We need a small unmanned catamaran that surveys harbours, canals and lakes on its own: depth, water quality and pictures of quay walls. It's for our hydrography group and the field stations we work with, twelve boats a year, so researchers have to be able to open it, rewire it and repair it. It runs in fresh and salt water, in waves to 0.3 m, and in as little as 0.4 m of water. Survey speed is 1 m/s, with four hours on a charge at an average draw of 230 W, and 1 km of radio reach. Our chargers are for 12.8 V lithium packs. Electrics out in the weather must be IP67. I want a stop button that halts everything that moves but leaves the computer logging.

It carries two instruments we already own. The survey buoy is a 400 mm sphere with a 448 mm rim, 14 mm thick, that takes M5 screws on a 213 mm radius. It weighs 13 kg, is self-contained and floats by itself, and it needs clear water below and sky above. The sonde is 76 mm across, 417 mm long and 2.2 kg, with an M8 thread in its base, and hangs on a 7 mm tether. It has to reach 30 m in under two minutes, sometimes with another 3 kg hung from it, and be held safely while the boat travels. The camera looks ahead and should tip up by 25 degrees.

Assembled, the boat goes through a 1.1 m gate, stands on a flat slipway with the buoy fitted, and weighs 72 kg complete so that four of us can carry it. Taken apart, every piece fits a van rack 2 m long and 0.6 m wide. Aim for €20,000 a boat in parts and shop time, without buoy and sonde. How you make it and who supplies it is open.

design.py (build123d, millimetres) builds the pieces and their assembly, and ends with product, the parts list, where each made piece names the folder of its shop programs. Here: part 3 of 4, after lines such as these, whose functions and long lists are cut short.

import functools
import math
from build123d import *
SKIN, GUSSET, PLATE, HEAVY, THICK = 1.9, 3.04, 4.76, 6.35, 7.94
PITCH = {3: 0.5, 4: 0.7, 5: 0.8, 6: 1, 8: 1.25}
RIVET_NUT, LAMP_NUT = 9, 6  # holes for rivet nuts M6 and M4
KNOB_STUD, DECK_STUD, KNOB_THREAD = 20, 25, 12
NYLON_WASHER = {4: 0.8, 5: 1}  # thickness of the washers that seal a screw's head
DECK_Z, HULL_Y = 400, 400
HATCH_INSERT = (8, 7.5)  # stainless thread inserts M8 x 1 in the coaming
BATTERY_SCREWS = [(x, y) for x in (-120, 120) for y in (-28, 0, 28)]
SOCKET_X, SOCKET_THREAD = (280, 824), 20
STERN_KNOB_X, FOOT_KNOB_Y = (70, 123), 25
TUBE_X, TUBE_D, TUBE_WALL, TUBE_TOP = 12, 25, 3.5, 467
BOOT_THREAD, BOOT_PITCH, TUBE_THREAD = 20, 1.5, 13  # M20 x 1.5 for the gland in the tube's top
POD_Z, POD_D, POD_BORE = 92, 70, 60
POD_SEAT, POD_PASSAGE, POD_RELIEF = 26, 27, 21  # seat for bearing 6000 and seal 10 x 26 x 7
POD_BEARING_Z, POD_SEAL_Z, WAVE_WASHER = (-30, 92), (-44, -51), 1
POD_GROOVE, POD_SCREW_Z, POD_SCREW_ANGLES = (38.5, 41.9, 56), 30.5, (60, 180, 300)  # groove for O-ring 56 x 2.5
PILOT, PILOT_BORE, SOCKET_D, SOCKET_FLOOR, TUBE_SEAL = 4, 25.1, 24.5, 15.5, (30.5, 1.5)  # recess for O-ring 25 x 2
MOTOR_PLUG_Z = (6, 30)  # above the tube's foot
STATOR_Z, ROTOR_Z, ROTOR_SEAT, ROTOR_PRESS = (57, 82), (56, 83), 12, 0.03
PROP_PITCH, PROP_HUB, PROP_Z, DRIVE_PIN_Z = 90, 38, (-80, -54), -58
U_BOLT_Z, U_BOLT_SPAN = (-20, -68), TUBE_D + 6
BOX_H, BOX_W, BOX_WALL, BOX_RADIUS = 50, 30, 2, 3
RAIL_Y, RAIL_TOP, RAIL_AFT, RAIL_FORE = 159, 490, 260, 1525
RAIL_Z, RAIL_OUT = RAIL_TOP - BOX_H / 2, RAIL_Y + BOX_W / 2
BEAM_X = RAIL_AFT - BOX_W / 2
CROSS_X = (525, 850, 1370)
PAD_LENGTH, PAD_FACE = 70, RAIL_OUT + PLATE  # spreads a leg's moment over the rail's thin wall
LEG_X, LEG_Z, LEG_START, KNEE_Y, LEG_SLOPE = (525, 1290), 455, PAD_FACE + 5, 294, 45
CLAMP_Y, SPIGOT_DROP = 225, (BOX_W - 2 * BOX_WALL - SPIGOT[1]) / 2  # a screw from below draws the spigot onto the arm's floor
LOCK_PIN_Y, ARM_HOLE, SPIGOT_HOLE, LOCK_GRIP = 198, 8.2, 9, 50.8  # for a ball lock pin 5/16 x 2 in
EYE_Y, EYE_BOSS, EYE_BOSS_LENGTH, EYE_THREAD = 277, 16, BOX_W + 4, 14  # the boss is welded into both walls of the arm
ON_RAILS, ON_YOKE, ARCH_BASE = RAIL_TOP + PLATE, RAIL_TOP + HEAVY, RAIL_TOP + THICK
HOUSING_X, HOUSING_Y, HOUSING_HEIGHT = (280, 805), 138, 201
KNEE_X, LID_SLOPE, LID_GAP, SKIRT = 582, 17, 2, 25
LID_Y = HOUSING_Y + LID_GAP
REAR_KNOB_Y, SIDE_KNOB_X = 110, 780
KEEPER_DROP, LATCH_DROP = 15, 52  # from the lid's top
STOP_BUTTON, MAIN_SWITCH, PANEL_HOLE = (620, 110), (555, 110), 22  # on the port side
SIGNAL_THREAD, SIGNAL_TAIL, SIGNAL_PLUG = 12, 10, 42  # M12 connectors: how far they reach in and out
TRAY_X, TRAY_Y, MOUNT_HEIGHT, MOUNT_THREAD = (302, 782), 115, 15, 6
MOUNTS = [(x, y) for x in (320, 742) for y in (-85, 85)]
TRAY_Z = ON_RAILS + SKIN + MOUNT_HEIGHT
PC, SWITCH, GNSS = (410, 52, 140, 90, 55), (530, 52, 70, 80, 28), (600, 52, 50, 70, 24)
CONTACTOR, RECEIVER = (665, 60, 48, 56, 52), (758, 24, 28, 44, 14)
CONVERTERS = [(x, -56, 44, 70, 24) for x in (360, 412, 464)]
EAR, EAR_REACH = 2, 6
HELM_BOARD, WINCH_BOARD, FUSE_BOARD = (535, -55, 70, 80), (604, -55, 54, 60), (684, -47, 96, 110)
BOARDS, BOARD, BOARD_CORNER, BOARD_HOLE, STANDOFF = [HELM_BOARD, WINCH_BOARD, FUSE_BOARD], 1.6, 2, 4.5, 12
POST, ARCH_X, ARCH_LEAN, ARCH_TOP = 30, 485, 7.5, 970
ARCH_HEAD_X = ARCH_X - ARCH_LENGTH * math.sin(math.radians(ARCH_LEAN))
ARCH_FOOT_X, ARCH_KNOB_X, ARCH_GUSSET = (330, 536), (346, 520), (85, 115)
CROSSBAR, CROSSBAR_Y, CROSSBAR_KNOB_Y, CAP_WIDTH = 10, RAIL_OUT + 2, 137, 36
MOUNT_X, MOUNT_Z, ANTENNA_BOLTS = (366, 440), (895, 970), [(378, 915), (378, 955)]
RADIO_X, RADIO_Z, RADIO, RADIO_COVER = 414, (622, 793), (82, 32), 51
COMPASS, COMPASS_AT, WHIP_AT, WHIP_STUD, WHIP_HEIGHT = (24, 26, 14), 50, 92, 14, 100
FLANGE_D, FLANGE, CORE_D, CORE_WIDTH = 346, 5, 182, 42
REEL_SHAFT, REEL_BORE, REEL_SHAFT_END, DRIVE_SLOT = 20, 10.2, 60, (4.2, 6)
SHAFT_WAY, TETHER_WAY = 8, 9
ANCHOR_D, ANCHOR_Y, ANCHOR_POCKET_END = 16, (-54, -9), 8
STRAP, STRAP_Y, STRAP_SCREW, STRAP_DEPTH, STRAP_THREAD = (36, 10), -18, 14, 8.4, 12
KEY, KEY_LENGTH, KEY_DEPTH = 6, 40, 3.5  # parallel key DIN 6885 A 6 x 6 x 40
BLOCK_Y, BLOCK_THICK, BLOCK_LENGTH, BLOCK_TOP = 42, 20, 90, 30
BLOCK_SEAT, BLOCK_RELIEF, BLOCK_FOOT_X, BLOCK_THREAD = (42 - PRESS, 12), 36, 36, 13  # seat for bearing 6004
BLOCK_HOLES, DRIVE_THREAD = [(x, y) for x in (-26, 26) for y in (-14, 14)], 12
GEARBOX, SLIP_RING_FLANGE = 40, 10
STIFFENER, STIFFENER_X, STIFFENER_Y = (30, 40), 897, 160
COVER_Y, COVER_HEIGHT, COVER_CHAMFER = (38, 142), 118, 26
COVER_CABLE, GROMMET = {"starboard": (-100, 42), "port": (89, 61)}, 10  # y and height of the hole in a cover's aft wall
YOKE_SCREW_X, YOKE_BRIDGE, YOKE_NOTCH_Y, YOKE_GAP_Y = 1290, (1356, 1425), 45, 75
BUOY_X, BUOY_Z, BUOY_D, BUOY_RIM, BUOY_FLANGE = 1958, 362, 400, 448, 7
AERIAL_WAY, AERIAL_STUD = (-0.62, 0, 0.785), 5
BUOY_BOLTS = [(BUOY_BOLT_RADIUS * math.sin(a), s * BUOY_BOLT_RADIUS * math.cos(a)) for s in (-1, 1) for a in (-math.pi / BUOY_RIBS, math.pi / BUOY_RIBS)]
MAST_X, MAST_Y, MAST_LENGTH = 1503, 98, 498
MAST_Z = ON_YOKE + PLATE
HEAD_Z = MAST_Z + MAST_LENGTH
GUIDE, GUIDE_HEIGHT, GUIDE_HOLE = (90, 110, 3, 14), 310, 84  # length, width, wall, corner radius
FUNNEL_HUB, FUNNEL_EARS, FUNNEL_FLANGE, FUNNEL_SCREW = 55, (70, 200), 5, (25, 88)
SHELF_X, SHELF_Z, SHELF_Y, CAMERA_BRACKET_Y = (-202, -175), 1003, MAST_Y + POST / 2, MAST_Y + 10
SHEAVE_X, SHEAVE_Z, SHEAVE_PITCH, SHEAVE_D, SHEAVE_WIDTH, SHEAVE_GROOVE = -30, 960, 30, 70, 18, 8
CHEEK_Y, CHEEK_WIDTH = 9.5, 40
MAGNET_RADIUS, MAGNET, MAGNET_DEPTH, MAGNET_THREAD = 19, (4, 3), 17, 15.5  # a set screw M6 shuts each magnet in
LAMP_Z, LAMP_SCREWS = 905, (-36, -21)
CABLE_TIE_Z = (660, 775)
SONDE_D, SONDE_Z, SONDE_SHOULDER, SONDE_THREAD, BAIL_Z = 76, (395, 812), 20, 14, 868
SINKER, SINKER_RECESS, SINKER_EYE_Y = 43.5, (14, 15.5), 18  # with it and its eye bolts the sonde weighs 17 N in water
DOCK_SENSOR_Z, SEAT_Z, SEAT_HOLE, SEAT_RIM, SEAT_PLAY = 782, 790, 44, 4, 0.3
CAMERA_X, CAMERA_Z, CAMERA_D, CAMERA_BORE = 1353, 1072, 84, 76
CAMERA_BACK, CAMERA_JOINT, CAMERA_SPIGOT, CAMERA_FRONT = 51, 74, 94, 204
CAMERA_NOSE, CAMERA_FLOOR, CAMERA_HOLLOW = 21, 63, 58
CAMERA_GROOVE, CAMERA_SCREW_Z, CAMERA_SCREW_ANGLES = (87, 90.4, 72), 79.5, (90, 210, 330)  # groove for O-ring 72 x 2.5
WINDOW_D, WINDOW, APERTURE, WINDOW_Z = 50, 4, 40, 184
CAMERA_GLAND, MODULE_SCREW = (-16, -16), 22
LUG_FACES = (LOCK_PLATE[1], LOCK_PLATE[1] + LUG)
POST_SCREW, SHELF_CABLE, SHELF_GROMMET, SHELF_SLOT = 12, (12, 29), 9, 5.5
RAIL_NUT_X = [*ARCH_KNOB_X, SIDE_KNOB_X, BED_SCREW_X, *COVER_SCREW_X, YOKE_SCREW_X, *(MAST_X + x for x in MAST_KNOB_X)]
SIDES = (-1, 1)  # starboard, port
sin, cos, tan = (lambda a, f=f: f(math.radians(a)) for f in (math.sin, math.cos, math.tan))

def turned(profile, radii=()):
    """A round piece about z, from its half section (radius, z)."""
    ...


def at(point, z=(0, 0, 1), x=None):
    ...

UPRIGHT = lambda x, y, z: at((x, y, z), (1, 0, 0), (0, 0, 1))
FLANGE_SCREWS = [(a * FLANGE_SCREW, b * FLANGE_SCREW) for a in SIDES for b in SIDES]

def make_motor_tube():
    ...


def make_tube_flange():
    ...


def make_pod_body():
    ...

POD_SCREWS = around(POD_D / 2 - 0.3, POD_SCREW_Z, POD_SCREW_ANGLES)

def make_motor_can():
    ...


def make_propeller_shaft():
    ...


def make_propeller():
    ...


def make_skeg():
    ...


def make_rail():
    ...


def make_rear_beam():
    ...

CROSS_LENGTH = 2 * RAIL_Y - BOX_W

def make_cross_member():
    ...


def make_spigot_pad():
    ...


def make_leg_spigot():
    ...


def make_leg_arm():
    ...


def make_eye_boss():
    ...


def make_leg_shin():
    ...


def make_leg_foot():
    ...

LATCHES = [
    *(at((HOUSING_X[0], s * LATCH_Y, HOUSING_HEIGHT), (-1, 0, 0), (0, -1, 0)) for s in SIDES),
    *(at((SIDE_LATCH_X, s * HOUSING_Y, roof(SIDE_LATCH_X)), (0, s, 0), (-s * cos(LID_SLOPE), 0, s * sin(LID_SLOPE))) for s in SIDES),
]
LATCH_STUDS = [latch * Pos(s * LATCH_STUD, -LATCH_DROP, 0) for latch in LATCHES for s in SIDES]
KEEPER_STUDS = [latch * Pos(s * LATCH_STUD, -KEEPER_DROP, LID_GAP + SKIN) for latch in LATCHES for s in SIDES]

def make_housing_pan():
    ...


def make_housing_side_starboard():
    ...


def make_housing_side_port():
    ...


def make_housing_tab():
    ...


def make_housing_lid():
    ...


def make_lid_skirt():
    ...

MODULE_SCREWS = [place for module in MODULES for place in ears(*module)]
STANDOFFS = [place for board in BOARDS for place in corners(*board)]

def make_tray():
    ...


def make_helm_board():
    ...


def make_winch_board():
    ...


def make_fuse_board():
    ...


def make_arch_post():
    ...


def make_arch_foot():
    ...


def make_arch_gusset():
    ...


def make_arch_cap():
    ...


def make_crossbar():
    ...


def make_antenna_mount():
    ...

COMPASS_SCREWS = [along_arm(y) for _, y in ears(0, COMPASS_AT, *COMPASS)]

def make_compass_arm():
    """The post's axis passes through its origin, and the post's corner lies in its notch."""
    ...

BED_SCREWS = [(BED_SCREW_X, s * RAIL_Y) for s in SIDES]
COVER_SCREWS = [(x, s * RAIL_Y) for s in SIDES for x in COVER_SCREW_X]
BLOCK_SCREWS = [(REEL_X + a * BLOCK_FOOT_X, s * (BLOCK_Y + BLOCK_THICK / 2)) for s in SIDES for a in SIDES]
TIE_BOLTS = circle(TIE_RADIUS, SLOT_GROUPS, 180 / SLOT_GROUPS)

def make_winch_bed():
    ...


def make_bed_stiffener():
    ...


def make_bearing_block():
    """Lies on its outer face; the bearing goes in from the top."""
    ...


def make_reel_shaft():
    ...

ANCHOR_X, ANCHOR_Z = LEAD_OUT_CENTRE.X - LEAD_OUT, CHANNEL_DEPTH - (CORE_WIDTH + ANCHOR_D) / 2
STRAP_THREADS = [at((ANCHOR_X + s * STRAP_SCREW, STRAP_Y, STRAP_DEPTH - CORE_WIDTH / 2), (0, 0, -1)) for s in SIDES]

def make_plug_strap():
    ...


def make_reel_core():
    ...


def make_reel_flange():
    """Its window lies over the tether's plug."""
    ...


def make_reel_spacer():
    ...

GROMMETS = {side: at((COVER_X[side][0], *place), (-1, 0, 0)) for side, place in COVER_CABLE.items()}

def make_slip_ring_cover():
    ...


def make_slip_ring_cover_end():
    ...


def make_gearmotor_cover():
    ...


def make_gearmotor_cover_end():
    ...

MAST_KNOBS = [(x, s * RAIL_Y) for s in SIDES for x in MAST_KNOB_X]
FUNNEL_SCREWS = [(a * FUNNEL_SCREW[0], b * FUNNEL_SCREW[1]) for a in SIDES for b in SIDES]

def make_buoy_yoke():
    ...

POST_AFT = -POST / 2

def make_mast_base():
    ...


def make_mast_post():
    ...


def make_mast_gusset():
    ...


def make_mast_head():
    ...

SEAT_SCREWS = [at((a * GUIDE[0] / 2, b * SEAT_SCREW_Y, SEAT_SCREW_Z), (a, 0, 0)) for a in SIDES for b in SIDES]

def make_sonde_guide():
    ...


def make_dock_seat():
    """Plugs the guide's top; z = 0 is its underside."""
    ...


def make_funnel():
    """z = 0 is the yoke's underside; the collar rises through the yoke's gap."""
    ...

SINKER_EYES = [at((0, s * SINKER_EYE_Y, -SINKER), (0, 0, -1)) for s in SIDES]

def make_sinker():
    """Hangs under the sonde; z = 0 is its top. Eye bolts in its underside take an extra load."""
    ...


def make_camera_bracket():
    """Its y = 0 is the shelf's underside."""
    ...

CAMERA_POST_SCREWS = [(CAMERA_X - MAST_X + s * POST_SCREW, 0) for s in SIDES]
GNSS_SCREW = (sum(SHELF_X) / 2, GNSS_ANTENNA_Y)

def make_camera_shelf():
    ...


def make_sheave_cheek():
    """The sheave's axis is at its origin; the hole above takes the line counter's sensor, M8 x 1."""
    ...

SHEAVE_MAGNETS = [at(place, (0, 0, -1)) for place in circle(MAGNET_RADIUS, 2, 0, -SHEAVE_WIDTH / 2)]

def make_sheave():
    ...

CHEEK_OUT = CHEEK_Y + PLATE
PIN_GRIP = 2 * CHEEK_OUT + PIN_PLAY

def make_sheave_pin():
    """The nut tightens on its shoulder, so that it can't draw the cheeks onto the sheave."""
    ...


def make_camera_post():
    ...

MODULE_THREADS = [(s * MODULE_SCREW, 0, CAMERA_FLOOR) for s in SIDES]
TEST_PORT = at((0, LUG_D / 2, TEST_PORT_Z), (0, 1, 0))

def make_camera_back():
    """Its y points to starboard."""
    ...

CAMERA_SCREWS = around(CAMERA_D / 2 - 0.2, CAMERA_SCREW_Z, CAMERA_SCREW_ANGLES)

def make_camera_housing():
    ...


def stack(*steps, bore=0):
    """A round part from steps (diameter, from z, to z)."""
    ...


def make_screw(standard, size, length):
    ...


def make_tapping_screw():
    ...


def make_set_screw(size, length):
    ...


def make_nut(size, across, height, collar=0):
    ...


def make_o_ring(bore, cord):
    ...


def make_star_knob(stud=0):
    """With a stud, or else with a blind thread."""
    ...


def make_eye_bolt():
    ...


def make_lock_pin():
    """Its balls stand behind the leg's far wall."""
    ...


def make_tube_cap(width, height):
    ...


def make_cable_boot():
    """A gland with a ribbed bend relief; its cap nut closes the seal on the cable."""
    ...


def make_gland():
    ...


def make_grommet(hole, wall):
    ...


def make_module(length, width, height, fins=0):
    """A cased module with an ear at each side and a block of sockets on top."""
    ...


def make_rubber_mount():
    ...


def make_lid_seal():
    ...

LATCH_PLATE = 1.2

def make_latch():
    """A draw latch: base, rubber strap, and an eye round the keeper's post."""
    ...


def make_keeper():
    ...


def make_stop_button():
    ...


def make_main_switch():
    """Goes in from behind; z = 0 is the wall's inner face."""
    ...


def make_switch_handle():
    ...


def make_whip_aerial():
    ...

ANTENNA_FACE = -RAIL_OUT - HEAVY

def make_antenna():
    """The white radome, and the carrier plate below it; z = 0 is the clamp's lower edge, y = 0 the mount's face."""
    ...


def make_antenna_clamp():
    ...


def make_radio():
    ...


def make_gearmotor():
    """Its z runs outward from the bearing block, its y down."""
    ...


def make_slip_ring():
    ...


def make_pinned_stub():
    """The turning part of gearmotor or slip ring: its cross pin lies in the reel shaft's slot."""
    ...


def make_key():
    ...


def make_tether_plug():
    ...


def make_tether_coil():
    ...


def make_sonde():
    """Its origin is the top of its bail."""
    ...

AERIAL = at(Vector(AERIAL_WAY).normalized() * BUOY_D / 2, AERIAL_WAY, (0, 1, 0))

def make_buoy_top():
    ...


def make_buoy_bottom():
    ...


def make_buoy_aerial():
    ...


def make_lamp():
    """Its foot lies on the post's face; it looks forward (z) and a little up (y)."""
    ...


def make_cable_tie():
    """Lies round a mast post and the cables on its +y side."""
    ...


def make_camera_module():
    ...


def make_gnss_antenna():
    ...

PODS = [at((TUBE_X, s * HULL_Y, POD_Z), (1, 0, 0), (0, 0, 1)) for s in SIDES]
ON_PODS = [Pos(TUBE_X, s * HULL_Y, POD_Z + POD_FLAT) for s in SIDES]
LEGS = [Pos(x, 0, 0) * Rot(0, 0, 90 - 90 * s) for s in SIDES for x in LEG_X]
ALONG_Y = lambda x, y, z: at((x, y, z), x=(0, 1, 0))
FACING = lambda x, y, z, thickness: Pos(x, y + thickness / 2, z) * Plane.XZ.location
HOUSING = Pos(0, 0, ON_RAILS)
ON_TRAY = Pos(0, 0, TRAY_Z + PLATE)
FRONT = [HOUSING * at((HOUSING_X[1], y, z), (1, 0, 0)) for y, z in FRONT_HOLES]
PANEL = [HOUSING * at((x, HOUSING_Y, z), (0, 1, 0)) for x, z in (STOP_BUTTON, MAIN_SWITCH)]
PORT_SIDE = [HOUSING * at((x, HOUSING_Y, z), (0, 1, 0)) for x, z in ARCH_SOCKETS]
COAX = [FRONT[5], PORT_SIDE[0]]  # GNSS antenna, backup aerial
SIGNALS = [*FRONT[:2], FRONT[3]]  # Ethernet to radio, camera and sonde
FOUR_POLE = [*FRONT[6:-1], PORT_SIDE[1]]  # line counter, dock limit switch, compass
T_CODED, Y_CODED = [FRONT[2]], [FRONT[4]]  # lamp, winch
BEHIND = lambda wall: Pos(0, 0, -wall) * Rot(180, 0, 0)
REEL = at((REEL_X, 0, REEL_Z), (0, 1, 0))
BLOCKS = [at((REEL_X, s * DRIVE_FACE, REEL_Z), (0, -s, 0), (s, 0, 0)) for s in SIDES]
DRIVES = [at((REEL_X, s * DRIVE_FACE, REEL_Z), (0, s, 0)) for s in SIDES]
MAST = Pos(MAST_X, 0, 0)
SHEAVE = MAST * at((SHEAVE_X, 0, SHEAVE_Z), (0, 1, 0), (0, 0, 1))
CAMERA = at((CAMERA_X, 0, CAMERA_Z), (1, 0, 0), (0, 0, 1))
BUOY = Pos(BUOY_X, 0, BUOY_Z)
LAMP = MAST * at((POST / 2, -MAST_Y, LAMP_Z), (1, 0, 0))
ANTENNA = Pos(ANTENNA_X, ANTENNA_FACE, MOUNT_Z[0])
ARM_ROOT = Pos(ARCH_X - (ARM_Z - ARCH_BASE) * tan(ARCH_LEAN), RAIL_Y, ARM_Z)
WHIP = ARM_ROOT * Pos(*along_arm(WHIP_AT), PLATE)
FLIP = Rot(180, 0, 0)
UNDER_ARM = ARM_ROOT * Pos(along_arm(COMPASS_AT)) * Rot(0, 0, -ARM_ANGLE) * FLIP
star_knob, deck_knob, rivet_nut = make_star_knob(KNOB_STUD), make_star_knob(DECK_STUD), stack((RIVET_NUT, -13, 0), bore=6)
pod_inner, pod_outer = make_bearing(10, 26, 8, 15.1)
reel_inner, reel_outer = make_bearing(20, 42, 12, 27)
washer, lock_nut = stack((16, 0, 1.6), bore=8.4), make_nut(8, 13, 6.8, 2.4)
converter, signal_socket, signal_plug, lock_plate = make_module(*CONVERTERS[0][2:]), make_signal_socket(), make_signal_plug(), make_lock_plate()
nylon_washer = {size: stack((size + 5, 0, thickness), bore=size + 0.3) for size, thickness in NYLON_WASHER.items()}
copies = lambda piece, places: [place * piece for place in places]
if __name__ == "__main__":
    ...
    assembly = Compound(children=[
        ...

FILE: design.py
        *copies(make_motor_tube(), [place * Pos(0, 0, -PILOT) for place in ON_PODS]),  # Motor tube
        *copies(make_tube_flange(), ON_PODS),  # Tube flange
        *copies(make_o_ring(TUBE_D, 2), [place * Pos(0, 0, -TUBE_SEAL[1] / 2) for place in ON_PODS]),  # Flange O-ring
        *copies(make_screw("ISO4762", 4, 14), [place * Pos(x, y, HEAVY) for place in ON_PODS for x, y in FLANGE_SCREWS]),  # Flange screw
        *copies(stack((TUBE_D - 2 * TUBE_WALL, *MOTOR_PLUG_Z)), [place * Pos(0, 0, -PILOT) for place in ON_PODS]),  # Motor plug
        *copies(make_cable_boot(), [Pos(TUBE_X, s * HULL_Y, TUBE_TOP) for s in SIDES]),  # Cable boot
        *copies(make_pod_body(), PODS),  # Pod body
        *copies(make_skeg(), [FACING(TUBE_X, s * HULL_Y, POD_Z - POD_D / 2, HEAVY) for s in SIDES]),  # Skeg
        *copies(make_motor_can(), PODS),  # Motor can
        *copies(make_o_ring(POD_GROOVE[2], 2.5), [pod * Pos(0, 0, sum(POD_GROOVE[:2]) / 2) for pod in PODS]),  # Pod O-ring
        *copies(make_screw("ISO10642", 4, 10), [pod * place for pod in PODS for place in POD_SCREWS]),  # Pod screw
        *copies(stack((53, STATOR_Z[0] - 7, STATOR_Z[1] + 7), (POD_BORE - 0.04, *STATOR_Z), bore=36.6), PODS),  # Motor stator
        *copies(stack((35.6, *ROTOR_Z), bore=ROTOR_SEAT), PODS),  # Motor rotor
        *copies(stack((POD_SEAT - 0.4, 0, WAVE_WASHER), bore=POD_RELIEF), [pod * Pos(0, 0, POD_BEARING_Z[1] + 8) for pod in PODS]),  # Wave washer
        *copies(make_propeller_shaft(), PODS),  # Propeller shaft
        *copies(pod_inner, [pod * Pos(0, 0, z) for pod in PODS for z in POD_BEARING_Z]),  # Pod bearing inner ring
        *copies(pod_outer, [pod * Pos(0, 0, z) for pod in PODS for z in POD_BEARING_Z]),  # Pod bearing outer ring
        *copies(turned([(5, 0), (POD_SEAT / 2, 0), (POD_SEAT / 2, 7), (11, 7), (11, 2), (7, 2), (7, 6), (5, 5)]), [pod * Pos(0, 0, z + 7) * FLIP for pod in PODS for z in POD_SEAL_Z]),  # Shaft seal
        *copies(stack((3, 0, 24)), [pod * at((-12, 0, DRIVE_PIN_Z), (1, 0, 0)) for pod in PODS]),  # Drive pin
        *copies(make_propeller(), PODS),  # Propeller
        *copies(washer, [pod * Pos(0, 0, PROP_Z[0] - 1.6) for pod in PODS]),  # Propeller washer
        *copies(lock_nut, [pod * BEHIND(1.6 - PROP_Z[0]) for pod in PODS]),  # Propeller nut
        *copies(make_rail(), [Pos(RAIL_AFT, s * RAIL_Y, RAIL_Z) for s in SIDES]),  # Rail
        ALONG_Y(BEAM_X, -RAIL_OUT, RAIL_Z) * make_rear_beam(),  # Rear beam-1
        *copies(make_cross_member(), [ALONG_Y(x, -CROSS_LENGTH / 2, RAIL_Z) for x in CROSS_X]),  # Cross member
        *copies(make_spigot_pad(), [leg * FACING(0, RAIL_OUT + PLATE / 2, RAIL_Z, PLATE) for leg in LEGS]),  # Spigot pad
        *copies(make_leg_spigot(), [leg * ALONG_Y(0, PAD_FACE, LEG_Z - SPIGOT_DROP) for leg in LEGS]),  # Leg spigot
        *copies(make_tube_cap(BOX_W, BOX_H), [*(at((BEAM_X, s * RAIL_OUT, RAIL_Z), (0, s, 0)) for s in SIDES), *(at((RAIL_FORE, s * RAIL_Y, RAIL_Z), (1, 0, 0)) for s in SIDES)]),  # Tube cap
        *copies(rivet_nut, [*(Pos(x, s * RAIL_Y, RAIL_TOP) for s in SIDES for x in RAIL_NUT_X), *(Pos(BEAM_X, s * REAR_KNOB_Y, RAIL_TOP) for s in SIDES)]),  # Frame rivet nut
        *copies(make_leg_arm(), [leg * ALONG_Y(0, LEG_START, LEG_Z) for leg in LEGS]),  # Leg arm
        *copies(make_leg_shin(), [leg * ALONG_Y(0, KNEE_Y, LEG_Z) * Rot(0, LEG_SLOPE, 0) for leg in LEGS]),  # Leg shin
        *copies(make_leg_foot(), [leg * Pos(0, 0, DECK_Z) for leg in LEGS]),  # Leg foot
        *copies(rivet_nut, [leg * Pos(0, CLAMP_Y, LEG_Z - BOX_W / 2 + BOX_WALL) * FLIP for leg in LEGS]),  # Leg rivet nut
        *copies(make_screw("ISO7380", 6, 16), [leg * Pos(0, CLAMP_Y, LEG_Z - BOX_W / 2) * FLIP for leg in LEGS]),  # Leg screw
        *copies(make_eye_boss(), [leg * Pos(0, EYE_Y, LEG_Z + EYE_BOSS_LENGTH / 2) for leg in LEGS]),  # Eye boss
        *copies(make_eye_bolt(), [leg * Pos(0, EYE_Y, LEG_Z + EYE_BOSS_LENGTH / 2) for leg in LEGS]),  # Eye bolt
        *copies(make_lock_pin(), [at((x + BOX_H / 2 - LOCK_GRIP, s * LOCK_PIN_Y, LEG_Z), (-1, 0, 0), (0, 0, 1)) for s in SIDES for x in LEG_X]),  # Lock pin
        *copies(deck_knob, [leg * Pos(0, HULL_Y + s * FOOT_KNOB_Y, DECK_Z + THICK) for leg in LEGS for s in SIDES]),  # Foot knob
        HOUSING * make_housing_pan(),  # Housing pan-1
        FACING(0, SKIN / 2 - HOUSING_Y, ON_RAILS, SKIN) * make_housing_side_starboard(),  # Housing side starboard-1
        FACING(0, HOUSING_Y - SKIN / 2, ON_RAILS, SKIN) * make_housing_side_port(),  # Housing side port-1
        *copies(make_housing_tab(), [*(Pos(BEAM_X, s * REAR_KNOB_Y, RAIL_TOP) for s in SIDES), *(Pos(SIDE_KNOB_X, s * RAIL_Y, RAIL_TOP) * Rot(0, 0, -90 * s) for s in SIDES)]),  # Housing tab
        *copies(star_knob, [*(Pos(BEAM_X, s * REAR_KNOB_Y, ON_RAILS) for s in SIDES), *(Pos(SIDE_KNOB_X, s * RAIL_Y, ON_RAILS) for s in SIDES)]),  # Housing knob
        HOUSING * make_housing_lid(),  # Housing lid-1
        *copies(make_lid_skirt(), [FACING(0, s * (LID_Y + SKIN / 2), ON_RAILS, SKIN) for s in SIDES]),  # Lid skirt
        HOUSING * make_lid_seal(),  # Lid seal-1
        *copies(make_latch(), [HOUSING * latch for latch in LATCHES]),  # Latch
        *copies(make_keeper(), [HOUSING * latch * Pos(0, -KEEPER_DROP, LID_GAP + SKIN) for latch in LATCHES]),  # Latch keeper
        *copies(stack((3, 0, 8)), [HOUSING * place * Pos(0, 0, -SKIN) for place in LATCH_STUDS + KEEPER_STUDS]),  # Latch stud
        *copies(make_nut(3, 5.5, 2.4, 1.6), [HOUSING * place * Pos(0, 0, LATCH_PLATE) for place in LATCH_STUDS + KEEPER_STUDS]),  # Latch nut
        *copies(signal_socket, SIGNALS),  # Signal socket
        *copies(signal_plug, SIGNALS),  # Signal plug
        *copies(signal_socket, FOUR_POLE),  # Four-pole socket
        *copies(signal_plug, FOUR_POLE),  # Four-pole plug
        *copies(signal_socket, T_CODED),  # T-coded socket
        *copies(signal_plug, T_CODED),  # T-coded plug
        *copies(signal_socket, Y_CODED),  # Y-coded socket
        *copies(signal_plug, Y_CODED),  # Y-coded plug
        *copies(signal_socket, COAX),  # Coax socket
        *copies(signal_plug, COAX),  # Coax plug
        FRONT[-1] * stack((12, -10, 0), (17, 0, 6)),  # Vent plug-1
        *copies(make_nut(12, 18, 6), [place * BEHIND(SKIN) for place in FRONT + PORT_SIDE]),  # Gland nut
        PANEL[0] * make_stop_button(),  # Emergency stop button-1
        PANEL[1] * Pos(0, 0, -SKIN) * make_main_switch(),  # Main switch-1
        PANEL[1] * Pos(0, 0, -SKIN) * make_switch_handle(),  # Switch handle-1
        *copies(make_nut(PANEL_HOLE, 27, 5), [PANEL[0] * BEHIND(SKIN), PANEL[1]]),  # Panel nut
        *copies(make_rubber_mount(), [Pos(x, y, TRAY_Z - MOUNT_HEIGHT) for x, y in MOUNTS]),  # Rubber mount
        *copies(nylon_washer[4], [HOUSING * Pos(x, y, -NYLON_WASHER[4]) for x, y in MOUNTS]),  # Sealing washer
        *copies(make_screw("ISO7380", 4, 8), [HOUSING * Pos(x, y, 0) * BEHIND(NYLON_WASHER[4]) for x, y in MOUNTS]),  # Mount screw
        *copies(make_screw("ISO7380", 4, 10), [ON_TRAY * Pos(x, y, 0) for x, y in MOUNTS]),  # Tray screw
        Pos(0, 0, TRAY_Z) * make_tray(),  # Tray-1
        ON_TRAY * Pos(*PC[:2]) * make_module(*PC[2:], fins=10),  # Onboard PC-1
        ON_TRAY * Pos(*SWITCH[:2]) * make_module(*SWITCH[2:]),  # Ethernet switch-1
        ON_TRAY * Pos(*GNSS[:2]) * make_module(*GNSS[2:]),  # GNSS receiver-1
        ON_TRAY * Pos(*CONTACTOR[:2]) * make_module(*CONTACTOR[2:]),  # Contactor-1
        ON_TRAY * Pos(*RECEIVER[:2]) * make_module(*RECEIVER[2:]),  # Backup receiver-1
        ON_TRAY * Pos(*CONVERTERS[0][:2]) * converter,  # Converter 12 V-1
        ON_TRAY * Pos(*CONVERTERS[1][:2]) * converter,  # Converter 5 V-1
        ON_TRAY * Pos(*CONVERTERS[2][:2]) * converter,  # Converter 24 V-1
        *copies(make_screw("ISO7380", 4, 6), [ON_TRAY * Pos(x, y, EAR) for x, y in MODULE_SCREWS]),  # Module screw
        *copies(stack((4.2, 0, STANDOFF), bore=3), [Pos(x, y, TRAY_Z) for x, y in STANDOFFS]),  # Standoff
        Pos(*HELM_BOARD[:2], TRAY_Z + STANDOFF) * make_helm_board(),  # Helm board-1
        Pos(*WINCH_BOARD[:2], TRAY_Z + STANDOFF) * make_winch_board(),  # Winch board-1
        Pos(*FUSE_BOARD[:2], TRAY_Z + STANDOFF) * make_fuse_board(),  # Fuse board-1
        *copies(make_screw("ISO7380", 3, 6), [Pos(x, y, TRAY_Z + STANDOFF + BOARD) for x, y in STANDOFFS]),  # Board screw
        *copies(make_arch_foot(), [Pos(0, s * RAIL_Y, RAIL_TOP) for s in SIDES]),  # Arch foot

        *copies(make_arch_post(), [Pos(ARCH_X, s * RAIL_Y, ARCH_BASE) * Rot(0, -ARCH_LEAN, 0) * UPRIGHT(0, 0, 0) for s in SIDES]),  # Arch post
        *copies(make_arch_gusset(), [FACING(ARCH_X - POST / 2 / cos(ARCH_LEAN), s * RAIL_Y, ARCH_BASE, GUSSET) for s in SIDES]),  # Arch gusset
        *copies(make_arch_cap(), [Pos(ARCH_HEAD_X, 0, ARCH_TOP) * Rot(0, 0, 90 - 90 * s) for s in SIDES]),  # Arch cap
        *copies(star_knob, [Pos(x, s * RAIL_Y, ARCH_BASE) for s in SIDES for x in ARCH_KNOB_X]),  # Arch knob
        Pos(ARCH_HEAD_X, 0, ARCH_TOP + THICK) * make_crossbar(),  # Crossbar-1
        *copies(star_knob, [Pos(ARCH_HEAD_X, s * CROSSBAR_KNOB_Y, ARCH_TOP + THICK + CROSSBAR) for s in SIDES]),  # Crossbar knob
        FACING(0, ANTENNA_FACE + HEAVY / 2, 0, HEAVY) * make_antenna_mount(),  # Antenna mount-1
        ANTENNA * make_antenna_clamp(),  # Antenna clamp-1
        ANTENNA * make_antenna(),  # Antenna-1
        Pos(RADIO_X, ANTENNA_FACE - 9, RADIO_Z[0]) * make_radio(),  # Radio-1
        *copies(make_screw("ISO7380", 6, 10), [at((x, ANTENNA_FACE - 3, z), (0, -1, 0)) for x, z in ANTENNA_BOLTS]),  # Antenna screw
        ARM_ROOT * make_compass_arm(),  # Compass arm-1
        UNDER_ARM * make_module(*COMPASS),  # Compass-1
        *copies(make_screw("ISO7380", 4, 6), [ARM_ROOT * Pos(x, y, 0) * BEHIND(EAR) for x, y in COMPASS_SCREWS]),  # Compass screw
        WHIP * make_whip_aerial(),  # Backup aerial-1
        WHIP * BEHIND(PLATE) * make_nut(12, 18, 6),  # Aerial nut-1
        Pos(0, 0, RAIL_TOP) * make_winch_bed(),  # Winch bed-1
        ALONG_Y(STIFFENER_X, -STIFFENER_Y, ON_RAILS + STIFFENER[1] / 2) * make_bed_stiffener(),  # Bed stiffener-1
        *copies(make_tube_cap(*STIFFENER), [at((STIFFENER_X, s * STIFFENER_Y, ON_RAILS + STIFFENER[1] / 2), (0, s, 0)) for s in SIDES]),  # Stiffener cap
        *copies(make_screw("ISO7380", 6, 16), [*(Pos(x, y, ON_RAILS) for x, y in BED_SCREWS), *(Pos(x, y, ON_RAILS + SKIN) for x, y in COVER_SCREWS)]),  # Bed screw
        *copies(make_bearing_block(), BLOCKS),  # Bearing block
        *copies(make_screw("ISO7380", 6, 16), [Pos(x, y, RAIL_TOP) * FLIP for x, y in BLOCK_SCREWS]),  # Block screw
        *copies(reel_inner, [block * Pos(0, 0, BLOCK_THICK - BLOCK_SEAT[1]) for block in BLOCKS]),  # Reel bearing inner ring
        *copies(reel_outer, [block * Pos(0, 0, BLOCK_THICK - BLOCK_SEAT[1]) for block in BLOCKS]),  # Reel bearing outer ring
        *copies(make_screw("ISO4762", 5, 20), [DRIVES[0] * Pos(x, y, SLIP_RING_FLANGE) for x, y in BLOCK_HOLES]),  # Slip ring screw
        *copies(make_screw("ISO4762", 5, 50), [DRIVES[1] * Pos(x, y, GEARBOX) for x, y in BLOCK_HOLES]),  # Gearmotor screw
        DRIVES[0] * make_slip_ring(),  # Slip ring stator-1
        DRIVES[0] * make_pinned_stub(),  # Slip ring rotor-1
        DRIVES[1] * make_gearmotor(),  # Winch gearmotor-1
        DRIVES[1] * make_pinned_stub(),  # Gearmotor output-1
        REEL * make_reel_shaft(),  # Reel shaft-1
        REEL * Pos(REEL_SHAFT / 2 - KEY_DEPTH, 0, 0) * make_key(),  # Reel key-1
        REEL * at((-REEL_BORE / 2, 0, 0), (-1, 0, 0)) * stack((SHAFT_WAY, 0, 4), bore=5),  # Shaft bush-1
        REEL * make_reel_core(),  # Reel core-1
        REEL * at((ANCHOR_X, ANCHOR_Y[1], ANCHOR_Z), (0, -1, 0)) * make_tether_plug(),  # Tether plug-1
        REEL * Pos(0, 0, STRAP_DEPTH - CORE_WIDTH / 2 - SKIN) * make_plug_strap(),  # Plug strap-1
        *copies(make_screw("ISO7380", 4, 12), [REEL * place * Pos(0, 0, SKIN) for place in STRAP_THREADS]),  # Strap screw
        *copies(make_reel_flange(), [REEL * Pos(0, 0, z) for z in (-CORE_WIDTH / 2 - FLANGE, CORE_WIDTH / 2)]),  # Reel flange
        *copies(make_reel_spacer(), [REEL * turn * Pos(0, 0, CORE_WIDTH / 2) for turn in (FLIP, Rot())]),  # Reel spacer
        *copies(make_screw("ISO7380", 5, 60), [REEL * Pos(place) * BEHIND(CORE_WIDTH / 2 + FLANGE) for place in TIE_BOLTS]),  # Tie bolt
        *copies(make_nut(5, 8, 4.7, 1.5), [REEL * Pos(place) * Pos(0, 0, CORE_WIDTH / 2 + FLANGE) for place in TIE_BOLTS]),  # Tie nut
        REEL * make_tether_coil(),  # Tether coil-1
        HOUSING * make_slip_ring_cover(),  # Slip ring cover-1
        HOUSING * Pos(0, -COVER_Y[1], 0) * make_slip_ring_cover_end(),  # Slip ring cover end-1
        HOUSING * make_gearmotor_cover(),  # Gearmotor cover-1
        HOUSING * Pos(0, COVER_Y[1], 0) * make_gearmotor_cover_end(),  # Gearmotor cover end-1
        *copies(make_grommet(GROMMET, SKIN), [HOUSING * place for place in GROMMETS.values()]),  # Grommet
        Pos(0, 0, RAIL_TOP) * make_buoy_yoke(),  # Buoy yoke-1
        *copies(make_screw("ISO7380", 6, 16), [Pos(YOKE_SCREW_X, s * RAIL_Y, ON_YOKE) for s in SIDES]),  # Yoke screw
        BUOY * make_buoy_top(),  # Buoy top-1
        BUOY * FLIP * make_buoy_bottom(),  # Buoy bottom-1
        BUOY * AERIAL * make_buoy_aerial(),  # Buoy aerial-1
        *copies(make_screw("ISO4762", 5, 20), [BUOY * Pos(x, y, BUOY_FLANGE) for x, y in BUOY_BOLTS]),  # Buoy screw
        MAST * Pos(0, 0, ON_YOKE) * make_mast_base(),  # Mast base-1
        *copies(make_mast_post(), [MAST * UPRIGHT(0, s * MAST_Y, MAST_Z) for s in SIDES]),  # Mast post
        *copies(make_mast_gusset(), [MAST * FACING(POST_AFT, s * MAST_Y, MAST_Z, GUSSET) for s in SIDES]),  # Mast gusset
        MAST * Pos(0, 0, HEAD_Z) * make_mast_head(),  # Mast head-1
        MAST * UPRIGHT(0, 0, MAST_Z) * make_sonde_guide(),  # Sonde guide-1
        *copies(make_camera_bracket(), [MAST * FACING(0, s * CAMERA_BRACKET_Y, SHELF_Z, PLATE) for s in SIDES]),  # Camera bracket
        MAST * Pos(0, 0, SHELF_Z) * make_camera_shelf(),  # Camera shelf-1
        *copies(make_sheave_cheek(), [MAST * FACING(SHEAVE_X, s * (CHEEK_Y + PLATE / 2), SHEAVE_Z, PLATE) for s in SIDES]),  # Sheave cheek
        *copies(star_knob, [MAST * Pos(x, y, MAST_Z) for x, y in MAST_KNOBS]),  # Mast knob
        MAST * Pos(0, 0, RAIL_TOP) * make_funnel(),  # Funnel-1
        *copies(make_screw("ISO10642", 5, 20), [MAST * Pos(x, y, ON_YOKE) for x, y in FUNNEL_SCREWS]),  # Funnel screw
        *copies(stack((10, 0, 1), bore=5.3), [MAST * Pos(x, y, RAIL_TOP) * BEHIND(FUNNEL_FLANGE) for x, y in FUNNEL_SCREWS]),  # Funnel washer
        *copies(make_nut(5, 8, 4.7, 1.5), [MAST * Pos(x, y, RAIL_TOP) * BEHIND(FUNNEL_FLANGE + 1) for x, y in FUNNEL_SCREWS]),  # Funnel nut
        MAST * Pos(0, 0, SEAT_Z) * make_dock_seat(),  # Dock seat-1
        *copies(make_tapping_screw(), [MAST * place for place in SEAT_SCREWS]),  # Seat screw
        SHEAVE * make_sheave(),  # Sheave-1
        *copies(stack((MAGNET[0], 0, MAGNET[1])), [SHEAVE * place * Pos(0, 0, -MAGNET_DEPTH) for place in SHEAVE_MAGNETS]),  # Sheave magnet
        *copies(make_set_screw(6, 12), [SHEAVE * place * Pos(0, 0, MAGNET[1] + 12 - MAGNET_DEPTH) for place in SHEAVE_MAGNETS]),  # Magnet screw
        SHEAVE * Pos(0, 0, CHEEK_OUT) * make_sheave_pin(),  # Sheave pin-1
        SHEAVE * BEHIND(PIN_GRIP - CHEEK_OUT) * washer,  # Sheave washer-1
        SHEAVE * BEHIND(PIN_GRIP - CHEEK_OUT + 1.6) * lock_nut,  # Sheave nut-1
        SHEAVE * Pos(MAGNET_RADIUS, 0, CHEEK_Y + 0.5) * stack((8, 0, 30)),  # Line counter sensor-1
        SHEAVE * Pos(MAGNET_RADIUS, 0, CHEEK_OUT) * make_nut(8, 13, 4),  # Line counter nut-1
        MAST * at((GUIDE[0] / 2 - GUIDE[2], 0, DOCK_SENSOR_Z), (1, 0, 0)) * stack((12, 0, 35)),  # Dock limit switch-1
        MAST * at((GUIDE[0] / 2, 0, DOCK_SENSOR_Z), (1, 0, 0)) * make_nut(12, 18, 6),  # Dock switch nut-1
        MAST * Pos(0, 0, BAIL_Z) * make_sonde(),  # Sonde-1
        MAST * Pos(0, 0, SONDE_Z[0]) * make_sinker(),  # Sinker-1
        MAST * Pos(0, 0, SONDE_Z[0]) * BEHIND(SINKER - SINKER_RECESS[1]) * make_screw("ISO4762", 8, 40),  # Sinker screw-1
        *copies(make_eye_bolt(), [MAST * Pos(0, 0, SONDE_Z[0]) * place for place in SINKER_EYES]),  # Load eye
        LAMP * make_lamp(),  # Lamp-1
        *copies(make_cable_tie(), [MAST * Pos(0, s * MAST_Y, z) * Rot(0, 0, 90 - 90 * s) for s in SIDES for z in CABLE_TIE_Z]),  # Cable tie
        *copies(stack((LAMP_NUT, -10, 0), bore=4), [LAMP * Pos(0, y, 0) for y in LAMP_SCREWS]),  # Lamp rivet nut
        *copies(make_screw("ISO7380", 4, 10), [LAMP * Pos(0, y, 3) for y in LAMP_SCREWS]),  # Lamp screw
        MAST * Pos(*GNSS_SCREW, SHELF_Z + PLATE) * make_gnss_antenna(),  # GNSS antenna-1
        Pos(CAMERA_X + SHELF_CABLE[0], SHELF_CABLE[1], SHELF_Z + PLATE) * make_grommet(SHELF_GROMMET, PLATE),  # Shelf grommet-1
        Pos(CAMERA_X, 0, CAMERA_Z) * make_camera_post(),  # Camera post-1
        *copies(make_screw("ISO7380", 5, 10), [MAST * Pos(x, y, SHELF_Z) * FLIP for x, y in [*CAMERA_POST_SCREWS, GNSS_SCREW]]),  # Shelf screw
        at((CAMERA_X, 0, CAMERA_Z), (0, 1, 0), (0, 0, 1)) * lock_plate,  # Post lock plate-1
        at((CAMERA_X, 0, CAMERA_Z), (0, -1, 0)) * lock_plate,  # Camera lock plate-1
        at((CAMERA_X, -LUG_FACES[1], CAMERA_Z), (0, -1, 0)) * make_screw("ISO7380", 6, 30),  # Tilt screw-1
        at((CAMERA_X, LUG_FACES[1], CAMERA_Z), (0, 1, 0)) * make_star_knob(),  # Tilt knob-1
        CAMERA * make_camera_back(),  # Camera back-1
        CAMERA * make_camera_housing(),  # Camera housing-1
        CAMERA * Pos(0, 0, sum(CAMERA_GROOVE[:2]) / 2) * make_o_ring(CAMERA_GROOVE[2], 2.5),  # Camera O-ring-1
        *copies(make_screw("ISO10642", 3, 8), [CAMERA * place for place in CAMERA_SCREWS]),  # Camera screw
        CAMERA * TEST_PORT * Pos(0, 0, -0.1) * make_screw("ISO10642", 4, 10),  # Test port screw-1
        CAMERA * Pos(0, 0, WINDOW_Z) * stack((WINDOW_D, 0, WINDOW)),  # Camera window-1
        CAMERA * Pos(0, 0, CAMERA_FLOOR) * make_camera_module(),  # Camera module-1
        *copies(make_screw("ISO7380", 3, 6), [CAMERA * Pos(place) * Pos(0, 0, 2) for place in MODULE_THREADS]),  # Camera module screw
        CAMERA * Pos(*CAMERA_GLAND, CAMERA_BACK) * FLIP * make_gland(),  # Camera gland-1
    ])

    BLACK, ANODISED, YELLOW, STEEL = "#1c1d20 paint", "#1c1d20 anodised aluminium", "#e0c420 plastic", "stainless steel"
    SHEET, SECTION, MARINE = "aluminium 5052-H32", "aluminium 6061-T6", "stainless steel 316"

    def made(material, finish, *names):
        return {name: {"folder": name.lower().replace(" ", "_"), "material": material, "finish": finish} for name in names}

    def standard(name, *pieces):
        return {piece: {"bought": name, "finish": STEEL, "material": MARINE} for piece in pieces}

    def bought(name, finish, grams, *threads, **more):
        return {"bought": name, "finish": finish, "grams": grams, **({"threads": list(threads)} if threads else {}), **more}

    def thread(male, d, start, end, pitch=None):
        start, end = ([0, 0, p] if isinstance(p, (int, float)) else list(p) for p in (start, end))
        return {"male": male, "d": d, "pitch": pitch or PITCH[d], "from": start, "to": end}

    def named(piece, *numbers):
        return [f"{piece}-{k}" for k in numbers]

    def every(piece, count):
        return named(piece, *range(1, count + 1))

    def share(piece, each, k):
        """The copies of the k-th hull, pod or leg."""
        return named(piece, *range((k - 1) * each + 1, k * each + 1))

    def joined(kind, one, others):
        return [[other, one, kind] for other in others]

    def put(names, way=None, travel=60, **more):
        step = {"put": [names] if isinstance(names, str) else list(names), **more}
        return {**step, "from": list(way), "travel": travel} if way else step

    def group(name, *steps):
        return {"group": name, "steps": list(steps)}

    def outward(place):
        return tuple(Plane(place).z_dir)

    def cable(d, finish, *points, bodies=None):
        """A point is (x, y, z), or ((x, y, z), direction) where the direction is fixed."""
        places = [Vector(p[0] if len(p) == 2 else p) for p in points]
        ways = [Vector(p[1]) if len(p) == 2 else (places[k + 1] - places[k]).normalized() + (places[k] - places[k - 1]).normalized() for k, p in enumerate(points)]
        return {"d": d, "finish": finish, "through": [[body, list(p), list(way.normalized())] for body, p, way in zip(bodies or ["boat"] * len(points), places, ways)]}

    def lead(d, finish, start, end, height):
        """A lead in the housing that arches from one terminal (point, the way it faces) to another."""
        middle = (Vector(start[0]) + Vector(end[0]) + (Vector(start[1]) + Vector(end[1])) * 6 * d) / 2
        return cable(d, finish, start, (middle.X, middle.Y, height), (end[0], -Vector(end[1])))

    AFT, FORE, PORT, STARBOARD, ABOVE, BELOW = (-1, 0, 0), (1, 0, 0), (0, 1, 0), (0, -1, 0), (0, 0, 1), (0, 0, -1)
    OUT = {1: STARBOARD, 2: PORT}
    IN = {1: PORT, 2: STARBOARD}
    knob = lambda stud: bought(f"star knob DIN 6336 32 mm with A4 stud M6x{stud}", "black plastic", 14, thread(True, 6, 0, -stud))
    rivet = bought("rivet nut M6, reduced head", "aluminium", 2, thread(False, 6, 0, -13))
    adhesive = lambda grams: bought("marine polyurethane adhesive", "#e8e6dc rubber", grams, material="TPU")
    SIGNAL_SET, COAX_SET = "IP67 circular connector M12, 8 poles 2 A, keyed plug and socket", "IP67 coaxial connector in an M12 shell, 50 ohm, plug and socket"
    FOUR_POLE_SET = "IP67 circular connector M12, A-coded, 4 poles 4 A, keyed plug and socket"
    T_CODED_SET = "IP67 circular connector M12, T-coded, 4 poles 12 A, keyed plug and socket"
    Y_CODED_SET = "IP67 circular connector M12, Y-coded, 4 poles 6 A and 4 for signals, keyed plug and socket"
    signal_thread = thread(True, SIGNAL_THREAD, 0, -SIGNAL_TAIL, 1.5)
    CONNECTOR, LATCH, RADIO_SET = "IP68 circular connector M20, 30 A, keyed plug and socket", "rubber draw latch with keeper", "5 GHz radio, 24 V PoE 8 W, with 10 dBi omnidirectional antenna, both IP67"
    MOTOR, GEARMOTOR = "frameless brushless motor 60 x 25, 12 V 120 W, 0.5 N m", "worm gear motor 24 V 50 W, 100:1, self-locking, stall 25 N m, rated 10 N m, IP67, with encoder and suppression capacitors"
    SLIP_RING, HYDROBALL = "slip ring, 8 ways 2 A, IP67", "HydroBall survey buoy, self-contained, with its own battery, GNSS receiver, attitude sensor and sounder"
    module = lambda name, grams, finish="aluminium": bought(name, finish, grams)

    pieces = {
        **made("ASA", YELLOW, "Hull shell", "Deck"),
        **made("plywood", "plywood", "Deck core", "Sheer batten", "Aft bulkhead", "Fore bulkhead"),
        **made("foam", "#d8dde2 foam", "Buoyancy block"),
        **made("rubber EPDM", "black rubber", "Bow guard", "Keel shoe"),
        **made("foam", "black rubber", "Hatch gasket"),
        **made(SHEET, "aluminium", "Foot backing plate", "Stern backing plate", "Heat plate", "Tray", "Buoy yoke"),
        **made(SHEET, BLACK, "Hatch coaming", "Hatch lid", "Motor bracket", "Bracket gusset", "Spigot pad", "Leg foot", "Housing pan", "Housing side starboard", "Housing side port", "Housing tab", "Housing lid", "Lid skirt"),
        **made(SHEET, BLACK, "Arch foot", "Arch gusset", "Arch cap", "Antenna mount", "Compass arm", "Winch bed", "Slip ring cover", "Slip ring cover end", "Gearmotor cover", "Gearmotor cover end"),
        **made(SHEET, BLACK, "Mast base", "Mast gusset", "Mast head", "Camera bracket", "Camera shelf", "Sheave cheek"),
        **made(SECTION, BLACK, "Rail", "Rear beam", "Cross member", "Leg spigot", "Leg arm", "Leg shin", "Eye boss", "Arch post", "Crossbar", "Bed stiffener", "Mast post", "Sonde guide"),
        **made(SECTION, ANODISED, "Motor tube", "Pod body", "Motor can", "Bearing block", "Camera post", "Camera back", "Camera housing"),
        **made(SHEET, ANODISED, "Skeg", "Tube flange", "Plug strap"),
        **made(MARINE, STEEL, "Core sleeve", "Hatch handle", "Propeller shaft", "Reel shaft", "Sheave pin", "Sinker"),
        **made("PA12", "black plastic", "Propeller", "Funnel", "Dock seat"),
        **made("HDPE", "black plastic", "Reel flange"),
        **made("acetal (POM)", "black plastic", "Reel core", "Reel spacer", "Sheave"),
        **made("FR4", "green", "Helm board", "Winch board", "Fuse board"),
        **standard("ISO7380 M4x16", "Handle screw"),
        **standard("ISO7380 M5x22", "Battery screw"),
        **standard("ISO7380 M6x18", "Hatch screw"),
        **standard("ISO4035 M20x1.5", "Socket nut"),
        **standard("ISO4035 M12x1.5", "Gland nut", "Aerial nut"),
        **standard("ISO4035 M8x1", "Line counter nut"),
        **standard("ISO4035 M12x1", "Dock switch nut"),
        **standard("ISO7040 M6", "U-bolt nut"),
        **standard("ISO10642 M4x10", "Pod screw"),
        **standard("ISO2338 3x24", "Drive pin"),
        **standard("ISO7089 M8", "Propeller washer", "Sheave washer"),
        **standard("ISO7040 M8", "Propeller nut", "Sheave nut"),
        **standard("STUD M3x8", "Latch stud"),
        **standard("ISO10511 M3", "Latch nut"),
        **standard("ISO7380 M4x6", "Controller screw", "Module screw", "Compass screw"),
        **standard("ISO7380 M4x8", "Mount screw"),
        **standard("ISO7380 M4x10", "Tray screw", "Lamp screw"),
        **{name: {"bought": "NYLON M4"} for name in ("Sealing washer", "Handle washer")},
        "Battery washer": {"bought": "NYLON M5"},
        **standard("ISO7380 M3x6", "Board screw", "Camera module screw"),
        **standard("STANDOFF M3x12", "Standoff"),
        **standard("ISO7380 M6x10", "Antenna screw"),
        **standard("ISO7380 M6x16", "Bed screw", "Block screw", "Yoke screw", "Leg screw"),
        **standard("ISO4762 M5x20", "Slip ring screw", "Buoy screw"),
        **standard("ISO4762 M5x50", "Gearmotor screw"),
        **standard("ISO7380 M5x60", "Tie bolt"),
        **standard("ISO7040 M5", "Tie nut", "Funnel nut"),
        **standard("ISO10642 M5x20", "Funnel screw"),
        **standard("ISO7089 M5", "Funnel washer"),
        **standard("ISO4762 M4x14", "Flange screw"),
        **standard("ISO7380 M4x12", "Strap screw"),
        **standard("TAPPING 4.2x13", "Seat screw"),
        **standard("ISO4762 M8x40", "Sinker screw"),
        **standard("ISO7380 M6x30", "Tilt screw"),
        **standard("ISO7380 M5x10", "Shelf screw"),
        **standard("ISO10642 M3x8", "Camera screw"),
        **standard("ISO10642 M4x10", "Test port screw"),
        "Pod bearing inner ring": bought("sealed ball bearing 6000-2RS, stainless", STEEL, 6),
        "Pod bearing outer ring": bought("sealed ball bearing 6000-2RS, stainless", STEEL, 13),
        "Reel bearing inner ring": bought("sealed ball bearing 6004-2RS, stainless", STEEL, 23),
        "Reel bearing outer ring": bought("sealed ball bearing 6004-2RS, stainless", STEEL, 46),
        "Wave washer": bought("wave washer 21 x 25.6 for bearing 6000, 110 N as fitted", STEEL, 0.5, material="stainless spring steel 301"),
        "Pod O-ring": {"bought": "ORING 56x2.5", "material": "rubber NBR"},
        "Flange O-ring": {"bought": "ORING 25x2", "material": "rubber NBR"},
        "Socket O-ring": {"bought": "ORING 22x2", "material": "rubber EPDM"},
        "Camera O-ring": {"bought": "ORING 72x2.5", "material": "rubber EPDM"},
        "Sheave magnet": {"bought": "MAGNET 4x3"},
        **standard("ISO4026 M6x12", "Magnet screw"),
        **{name: bought("pair of serrated locking plates 25 mm, 60 teeth, stainless", "blackened steel", 9) for name in ("Post lock plate", "Camera lock plate")},
        **{name: knob(DECK_STUD) for name in ("Stern knob", "Foot knob")},
        **{name: knob(KNOB_STUD) for name in ("Housing knob", "Arch knob", "Crossbar knob", "Mast knob")},
        "Tilt knob": bought("star knob DIN 6336 32 mm with A4 bush M6", "black plastic", 11, thread(False, 6, 0, KNOB_THREAD)),
        "Frame rivet nut": rivet,
        "Leg rivet nut": rivet,
        "Lamp rivet nut": bought("rivet nut M4, reduced head", "aluminium", 1, thread(False, 4, 0, -10)),
        "Hatch insert": bought("thread insert M6, outside M8x1, A4", STEEL, 1.3, thread(True, HATCH_INSERT[0], 0, -HATCH_INSERT[1], 1), thread(False, 6, 0, -HATCH_INSERT[1]), material=MARINE),
        "Hull seam": adhesive(220),
        "Aft bulkhead bed": adhesive(10),
        "Fore bulkhead bed": adhesive(10),
        "Heat bed": bought("heat-conducting polyurethane potting compound", "#8a8d90 rubber", 80, material="TPU"),
        "Signal socket": bought(SIGNAL_SET, "nickel", 12, signal_thread),
        "Signal plug": bought(SIGNAL_SET, "black plastic", 14),
        "Four-pole socket": bought(FOUR_POLE_SET, "nickel", 12, signal_thread),
        "Four-pole plug": bought(FOUR_POLE_SET, "black plastic", 14),
        "T-coded socket": bought(T_CODED_SET, "nickel", 12, signal_thread),
        "T-coded plug": bought(T_CODED_SET, "black plastic", 14),
        "Y-coded socket": bought(Y_CODED_SET, "nickel", 12, signal_thread),
        "Y-coded plug": bought(Y_CODED_SET, "black plastic", 14),
        "Coax socket": bought(COAX_SET, "nickel", 12, signal_thread),
        "Coax plug": bought(COAX_SET, "black plastic", 14),
        "Camera gland": bought("cable gland M12x1.5, IP68", "black plastic", 5, thread(True, 12, 0, -8, 1.5)),
        "Vent plug": bought("membrane vent plug M12x1.5", "black plastic", 3, thread(True, 12, 0, -10, 1.5)),
        "Grommet": bought("grommet 6 x 10", "black rubber", 1, material="rubber EPDM"),
        "Shelf grommet": bought("grommet 6 x 9 for a 5 mm wall", "black rubber", 1, material="rubber EPDM"),
        "Shaft bush": bought("cable bush 5 x 8", "black rubber", 1, material="rubber EPDM"),
        "Gasket spacer": bought("spacer ring 10 x 6.6 x 4", "aluminium", 0.5, material=SECTION),
        "Stiffener cap": bought("ribbed tube cap 40 x 30", "black plastic", 6, material="LDPE"),
        "Tube cap": bought("ribbed tube cap 50 x 30", "black plastic", 7, material="LDPE"),
        **{name: bought("eye bolt DIN 580 M6, A4", "blackened steel", 30, thread(True, 6, 0, -12)) for name in ("Eye bolt", "Load eye")},
        "Lock pin": bought("ball lock pin 5/16 x 2 in with ring, stainless", "blackened steel", 32),
        "U-bolt": bought("U-bolt M6 for 25 mm tube, A4", STEEL, 22, *(thread(True, 6, (TUBE_D / 2, s * U_BOLT_SPAN / 2, 0), (TUBE_D / 2 + THICK + 9, s * U_BOLT_SPAN / 2, 0)) for s in SIDES), material=MARINE),
        "Cable boot": bought("cable gland M20x1.5 with bend relief and sealing ring, clamps 6 to 10 mm, IP68", "black plastic", 22, thread(True, BOOT_THREAD, 0, -10, BOOT_PITCH)),
        "Motor plug": bought("sealed 3-pole motor connector 30 A, keyed, in a rubber bung of 18 mm", "black rubber", 12, material="rubber NBR"),
        "Tether plug": bought("moulded underwater connector 16 mm, 8 poles, keyed, with the aramid potted in", "black rubber", 20, material="rubber CR"),
        "Socket": bought(CONNECTOR, "nickel", 45, thread(True, SOCKET_THREAD, 0, -22, 1.5)),
        "Plug": bought(CONNECTOR, "nickel", 70),
        "Battery": bought("lithium-ion battery pack 12.8 V 48 Ah in a hard case, with protection board, thermistor and 30 A fuse", "dark grey plastic", 5200, *(thread(False, 5, (x, y, 0), (x, y, -12)) for x, y in BATTERY_SCREWS)),
        "Motor controller": module("potted sensorless brushless motor controller 12 V 30 A, reversible, with current limit, on keyed plugs", 140, "black plastic"),
        "Motor stator": bought(MOTOR, "copper", 330),
        "Motor rotor": bought(MOTOR, "steel", 170),
        "Shaft seal": bought("lip seal 10 x 26 x 7, NBR", "black rubber", 5, material="rubber NBR"),
        "Lid seal": bought("self-adhesive EPDM sponge strip 10 x 6", "black rubber", 20, material="foam"),
        "Latch": bought(LATCH, "black rubber", 22),
        "Latch keeper": bought(LATCH, STEEL, 6),
        "Emergency stop button": bought("latching emergency stop button 22 mm, IP67, 6 A", "red plastic", 50, thread(True, PANEL_HOLE, 0, -14, 1.5)),
        **{name: bought("two-pole rotary main switch 22 mm with its handle, IP67, 24 V 63 A", "black plastic", *rest) for name, *rest in (("Main switch", 130, thread(True, PANEL_HOLE, 0, 10, 1.5)), ("Switch handle", 9))},
        "Panel nut": bought("panel nut M22x1.5", "black plastic", 3, thread(False, PANEL_HOLE, 0, 5, 1.5)),
        "Rubber mount": bought("rubber mount 15 x 15, M4 both ends", "black rubber", 8, thread(False, 4, 0, MOUNT_THREAD), thread(False, 4, MOUNT_HEIGHT, MOUNT_HEIGHT - MOUNT_THREAD)),
        "Onboard PC": module("fanless PC in a sealed IP67 case, 12 V 15 W", 950),
        "Ethernet switch": module("Ethernet switch, 5 ports, passive PoE, 24 V 3 W", 180, "dark grey paint"),
        "GNSS receiver": module("differential GNSS receiver 5 V 1 W", 110),
        "Contactor": module("three-pole contactor 24 V 40 A, coil 12 V", 260, "black plastic"),
        "Backup receiver": module("2.4 GHz backup receiver 5 V, with coaxial socket", 20, "black plastic"),
        "Backup aerial": bought("2.4 GHz whip aerial 3 dBi, stud M12x1.5, IP67", "black plastic", 25, thread(True, SIGNAL_THREAD, 0, -WHIP_STUD, 1.5)),
        "Compass": module("tilt-compensated compass 5 V, potted, IP67", 20, "black plastic"),
        "Converter 12 V": module("potted DC converter 9-18 V to 12 V 5 A", 130),
        "Converter 5 V": module("potted DC converter 9-18 V to 5 V 5 A", 130),
        "Converter 24 V": module("potted DC converter 9-18 V to 24 V 5 A", 130),
        "Antenna clamp": bought(RADIO_SET, "#b4b8bc paint", 220),
        "Antenna": bought(RADIO_SET, "white plastic", 460),
        "Radio": bought(RADIO_SET, "white plastic", 400),
        "GNSS antenna": bought("GNSS patch antenna, screw mount, IP67", "white plastic", 50, thread(False, 5, 0, 7)),
        "Winch gearmotor": bought(GEARMOTOR, "dark grey paint", 1150),
        "Gearmotor output": bought(GEARMOTOR, "steel", 28),
        "Slip ring stator": bought(SLIP_RING, "aluminium", 170),
        "Slip ring rotor": bought(SLIP_RING, "steel", 24),
        "Reel key": bought("parallel key DIN 6885 A 6 x 6 x 40, A4", STEEL, 11),
        "Tether coil": bought("aramid-reinforced tether cable 7 mm, 35 m of line", "#f0a818 plastic", 1400, material="TPU"),
        "Sonde": bought("multiparameter water-quality sonde 76 mm", "#2c3038 plastic", 2200, thread(False, 8, SONDE_Z[0] - BAIL_Z, SONDE_Z[0] - BAIL_Z + SONDE_THREAD)),
        "Line counter sensor": bought("Hall sensor M8x1, 5 V, IP67", STEEL, 12, thread(True, 8, 0, 30, 1)),
        "Dock limit switch": bought("photoelectric switch M12x1 with background suppression, range 15 mm, 5 to 24 V, IP67", STEEL, 25, thread(True, 12, 0, 35, 1)),
        "Lamp": bought("LED lamp 12 V 6 W, IP68", "dark grey paint", 160),
        "Cable tie": bought("cable tie band 4.6 x 200", "black plastic", 1, material="PA6", flexible=True),
        "Camera window": bought("glass window 50 x 4", "clear", 20, material="glass"),
        "Camera module": module("full-HD network camera module, PoE 4 W", 160, "black plastic"),
        "Buoy top": bought(HYDROBALL, "#b9bcc2 plastic", 3000, thread(False, 8, AERIAL.position, (AERIAL * Pos(0, 0, -AERIAL_STUD)).position)),
        "Buoy bottom": bought(HYDROBALL, "#b9bcc2 plastic", 9900),
        "Buoy aerial": bought(HYDROBALL, "black plastic", 60, thread(True, 8, 0, -AERIAL_STUD)),
    }

    STUD_WALLS = [*["Housing pan-1"] * 2, "Housing side starboard-1", "Housing side port-1", *["Housing lid-1"] * 2, *every("Lid skirt", 2)]

    # Welds are TIG fillets. Glue is polyurethane on the hulls, and epoxy on core sleeves, skeg and stator; screws and inserts in metal get thread lock
    joins = [
        *(join for k in (1, 2) for join in (
            *joined("glue", f"Deck-{k}", [f"Hull seam-{k}", f"Deck core-{k}", f"Hatch coaming-{k}", *share("Core sleeve", 6, k)]),
            *joined("glue", f"Hull seam-{k}", [f"Deck core-{k}", f"Stern backing plate-{k}", *share("Sheer batten", 2, k)]),
            *joined("glue", f"Deck core-{k}", [f"Aft bulkhead-{k}", f"Fore bulkhead-{k}", f"Stern backing plate-{k}", *share("Sheer batten", 2, k), *share("Foot backing plate", 2, k), *share("Socket nut", 2, k)]),
            *(join for n, backing in enumerate([f"Stern backing plate-{k}", *share("Foot backing plate", 2, k)], 3 * k - 2) for join in joined("glue", backing, share("Core sleeve", 2, n))),
            *joined("glue", f"Hull shell-{k}", [f"{name}-{k}" for name in ("Hull seam", "Aft bulkhead bed", "Fore bulkhead bed", "Heat bed", "Bow guard", "Keel shoe")]),
            *([f"{name}-{k}", f"{name} bed-{k}", "glue"] for name in ("Aft bulkhead", "Fore bulkhead")),
            [f"Buoyancy block-{2 * k - 1}", f"Aft bulkhead-{k}", "glue"],
            [f"Buoyancy block-{2 * k}", f"Fore bulkhead-{k}", "glue"],
            [f"Heat plate-{k}", f"Heat bed-{k}", "glue"],
            *joined("glue", f"Hatch lid-{k}", [f"Hatch gasket-{k}", *share("Gasket spacer", 8, k)]),
            *joined("weld", f"Motor bracket-{k}", share("Bracket gusset", 2, k)),
            [f"Tube flange-{k}", f"Motor tube-{k}", "weld"],
            [f"Motor plug-{k}", f"Motor tube-{k}", "press"],
            [f"Skeg-{k}", f"Pod body-{k}", "glue"],
            [f"Motor stator-{k}", f"Motor can-{k}", "glue"],
            *joined("press", f"Pod body-{k}", share("Shaft seal", 2, k)),
            *joined("press", f"Propeller shaft-{k}", [f"Motor rotor-{k}", *share("Pod bearing inner ring", 2, k)]),
            *joined("weld", f"Rail-{k}", ["Rear beam-1", *every("Cross member", 3), *share("Spigot pad", 2, k)]),
            *joined("crimp", f"Rail-{k}", share("Frame rivet nut", len(RAIL_NUT_X), k)),
            [f"Frame rivet nut-{2 * len(RAIL_NUT_X) + k}", "Rear beam-1", "crimp"],
            [f"Tube cap-{k}", "Rear beam-1", "press"],
            [f"Tube cap-{k + 2}", f"Rail-{k}", "press"],
            *joined("weld", f"Arch post-{k}", [f"Arch foot-{k}", f"Arch gusset-{k}", f"Arch cap-{k}"]),
            [f"Arch gusset-{k}", f"Arch foot-{k}", "weld"],
            [f"Reel bearing outer ring-{k}", f"Bearing block-{k}", "press"],
            [f"Reel bearing inner ring-{k}", "Reel shaft-1", "press"],
            *joined("weld", f"Mast post-{k}", ["Mast base-1", "Mast head-1", f"Mast gusset-{k}", f"Camera bracket-{k}"]),
            [f"Mast gusset-{k}", "Mast base-1", "weld"],
            [f"Camera bracket-{k}", "Camera shelf-1", "weld"],
            [f"Sheave cheek-{k}", "Mast head-1", "weld"],
            *joined("tie", f"Mast post-{k}", share("Cable tie", len(CABLE_TIE_Z), k)),
        )),
        *(join for k in range(1, 5) for join in (
            *joined("weld", f"Leg shin-{k}", [f"Leg arm-{k}", f"Leg foot-{k}"]),
            [f"Leg spigot-{k}", f"Spigot pad-{k}", "weld"],
            [f"Eye boss-{k}", f"Leg arm-{k}", "weld"],
            [f"Leg rivet nut-{k}", f"Leg spigot-{k}", "crimp"],
            [f"Lock pin-{k}", f"Leg arm-{k}", "snap"],  # nothing bends: the pin's balls draw in while its button is pressed
        )),
        *joined("weld", "Housing pan-1", ["Housing side starboard-1", "Housing side port-1", *every("Housing tab", 4)]),
        *joined("weld", "Housing lid-1", every("Lid skirt", 2)),
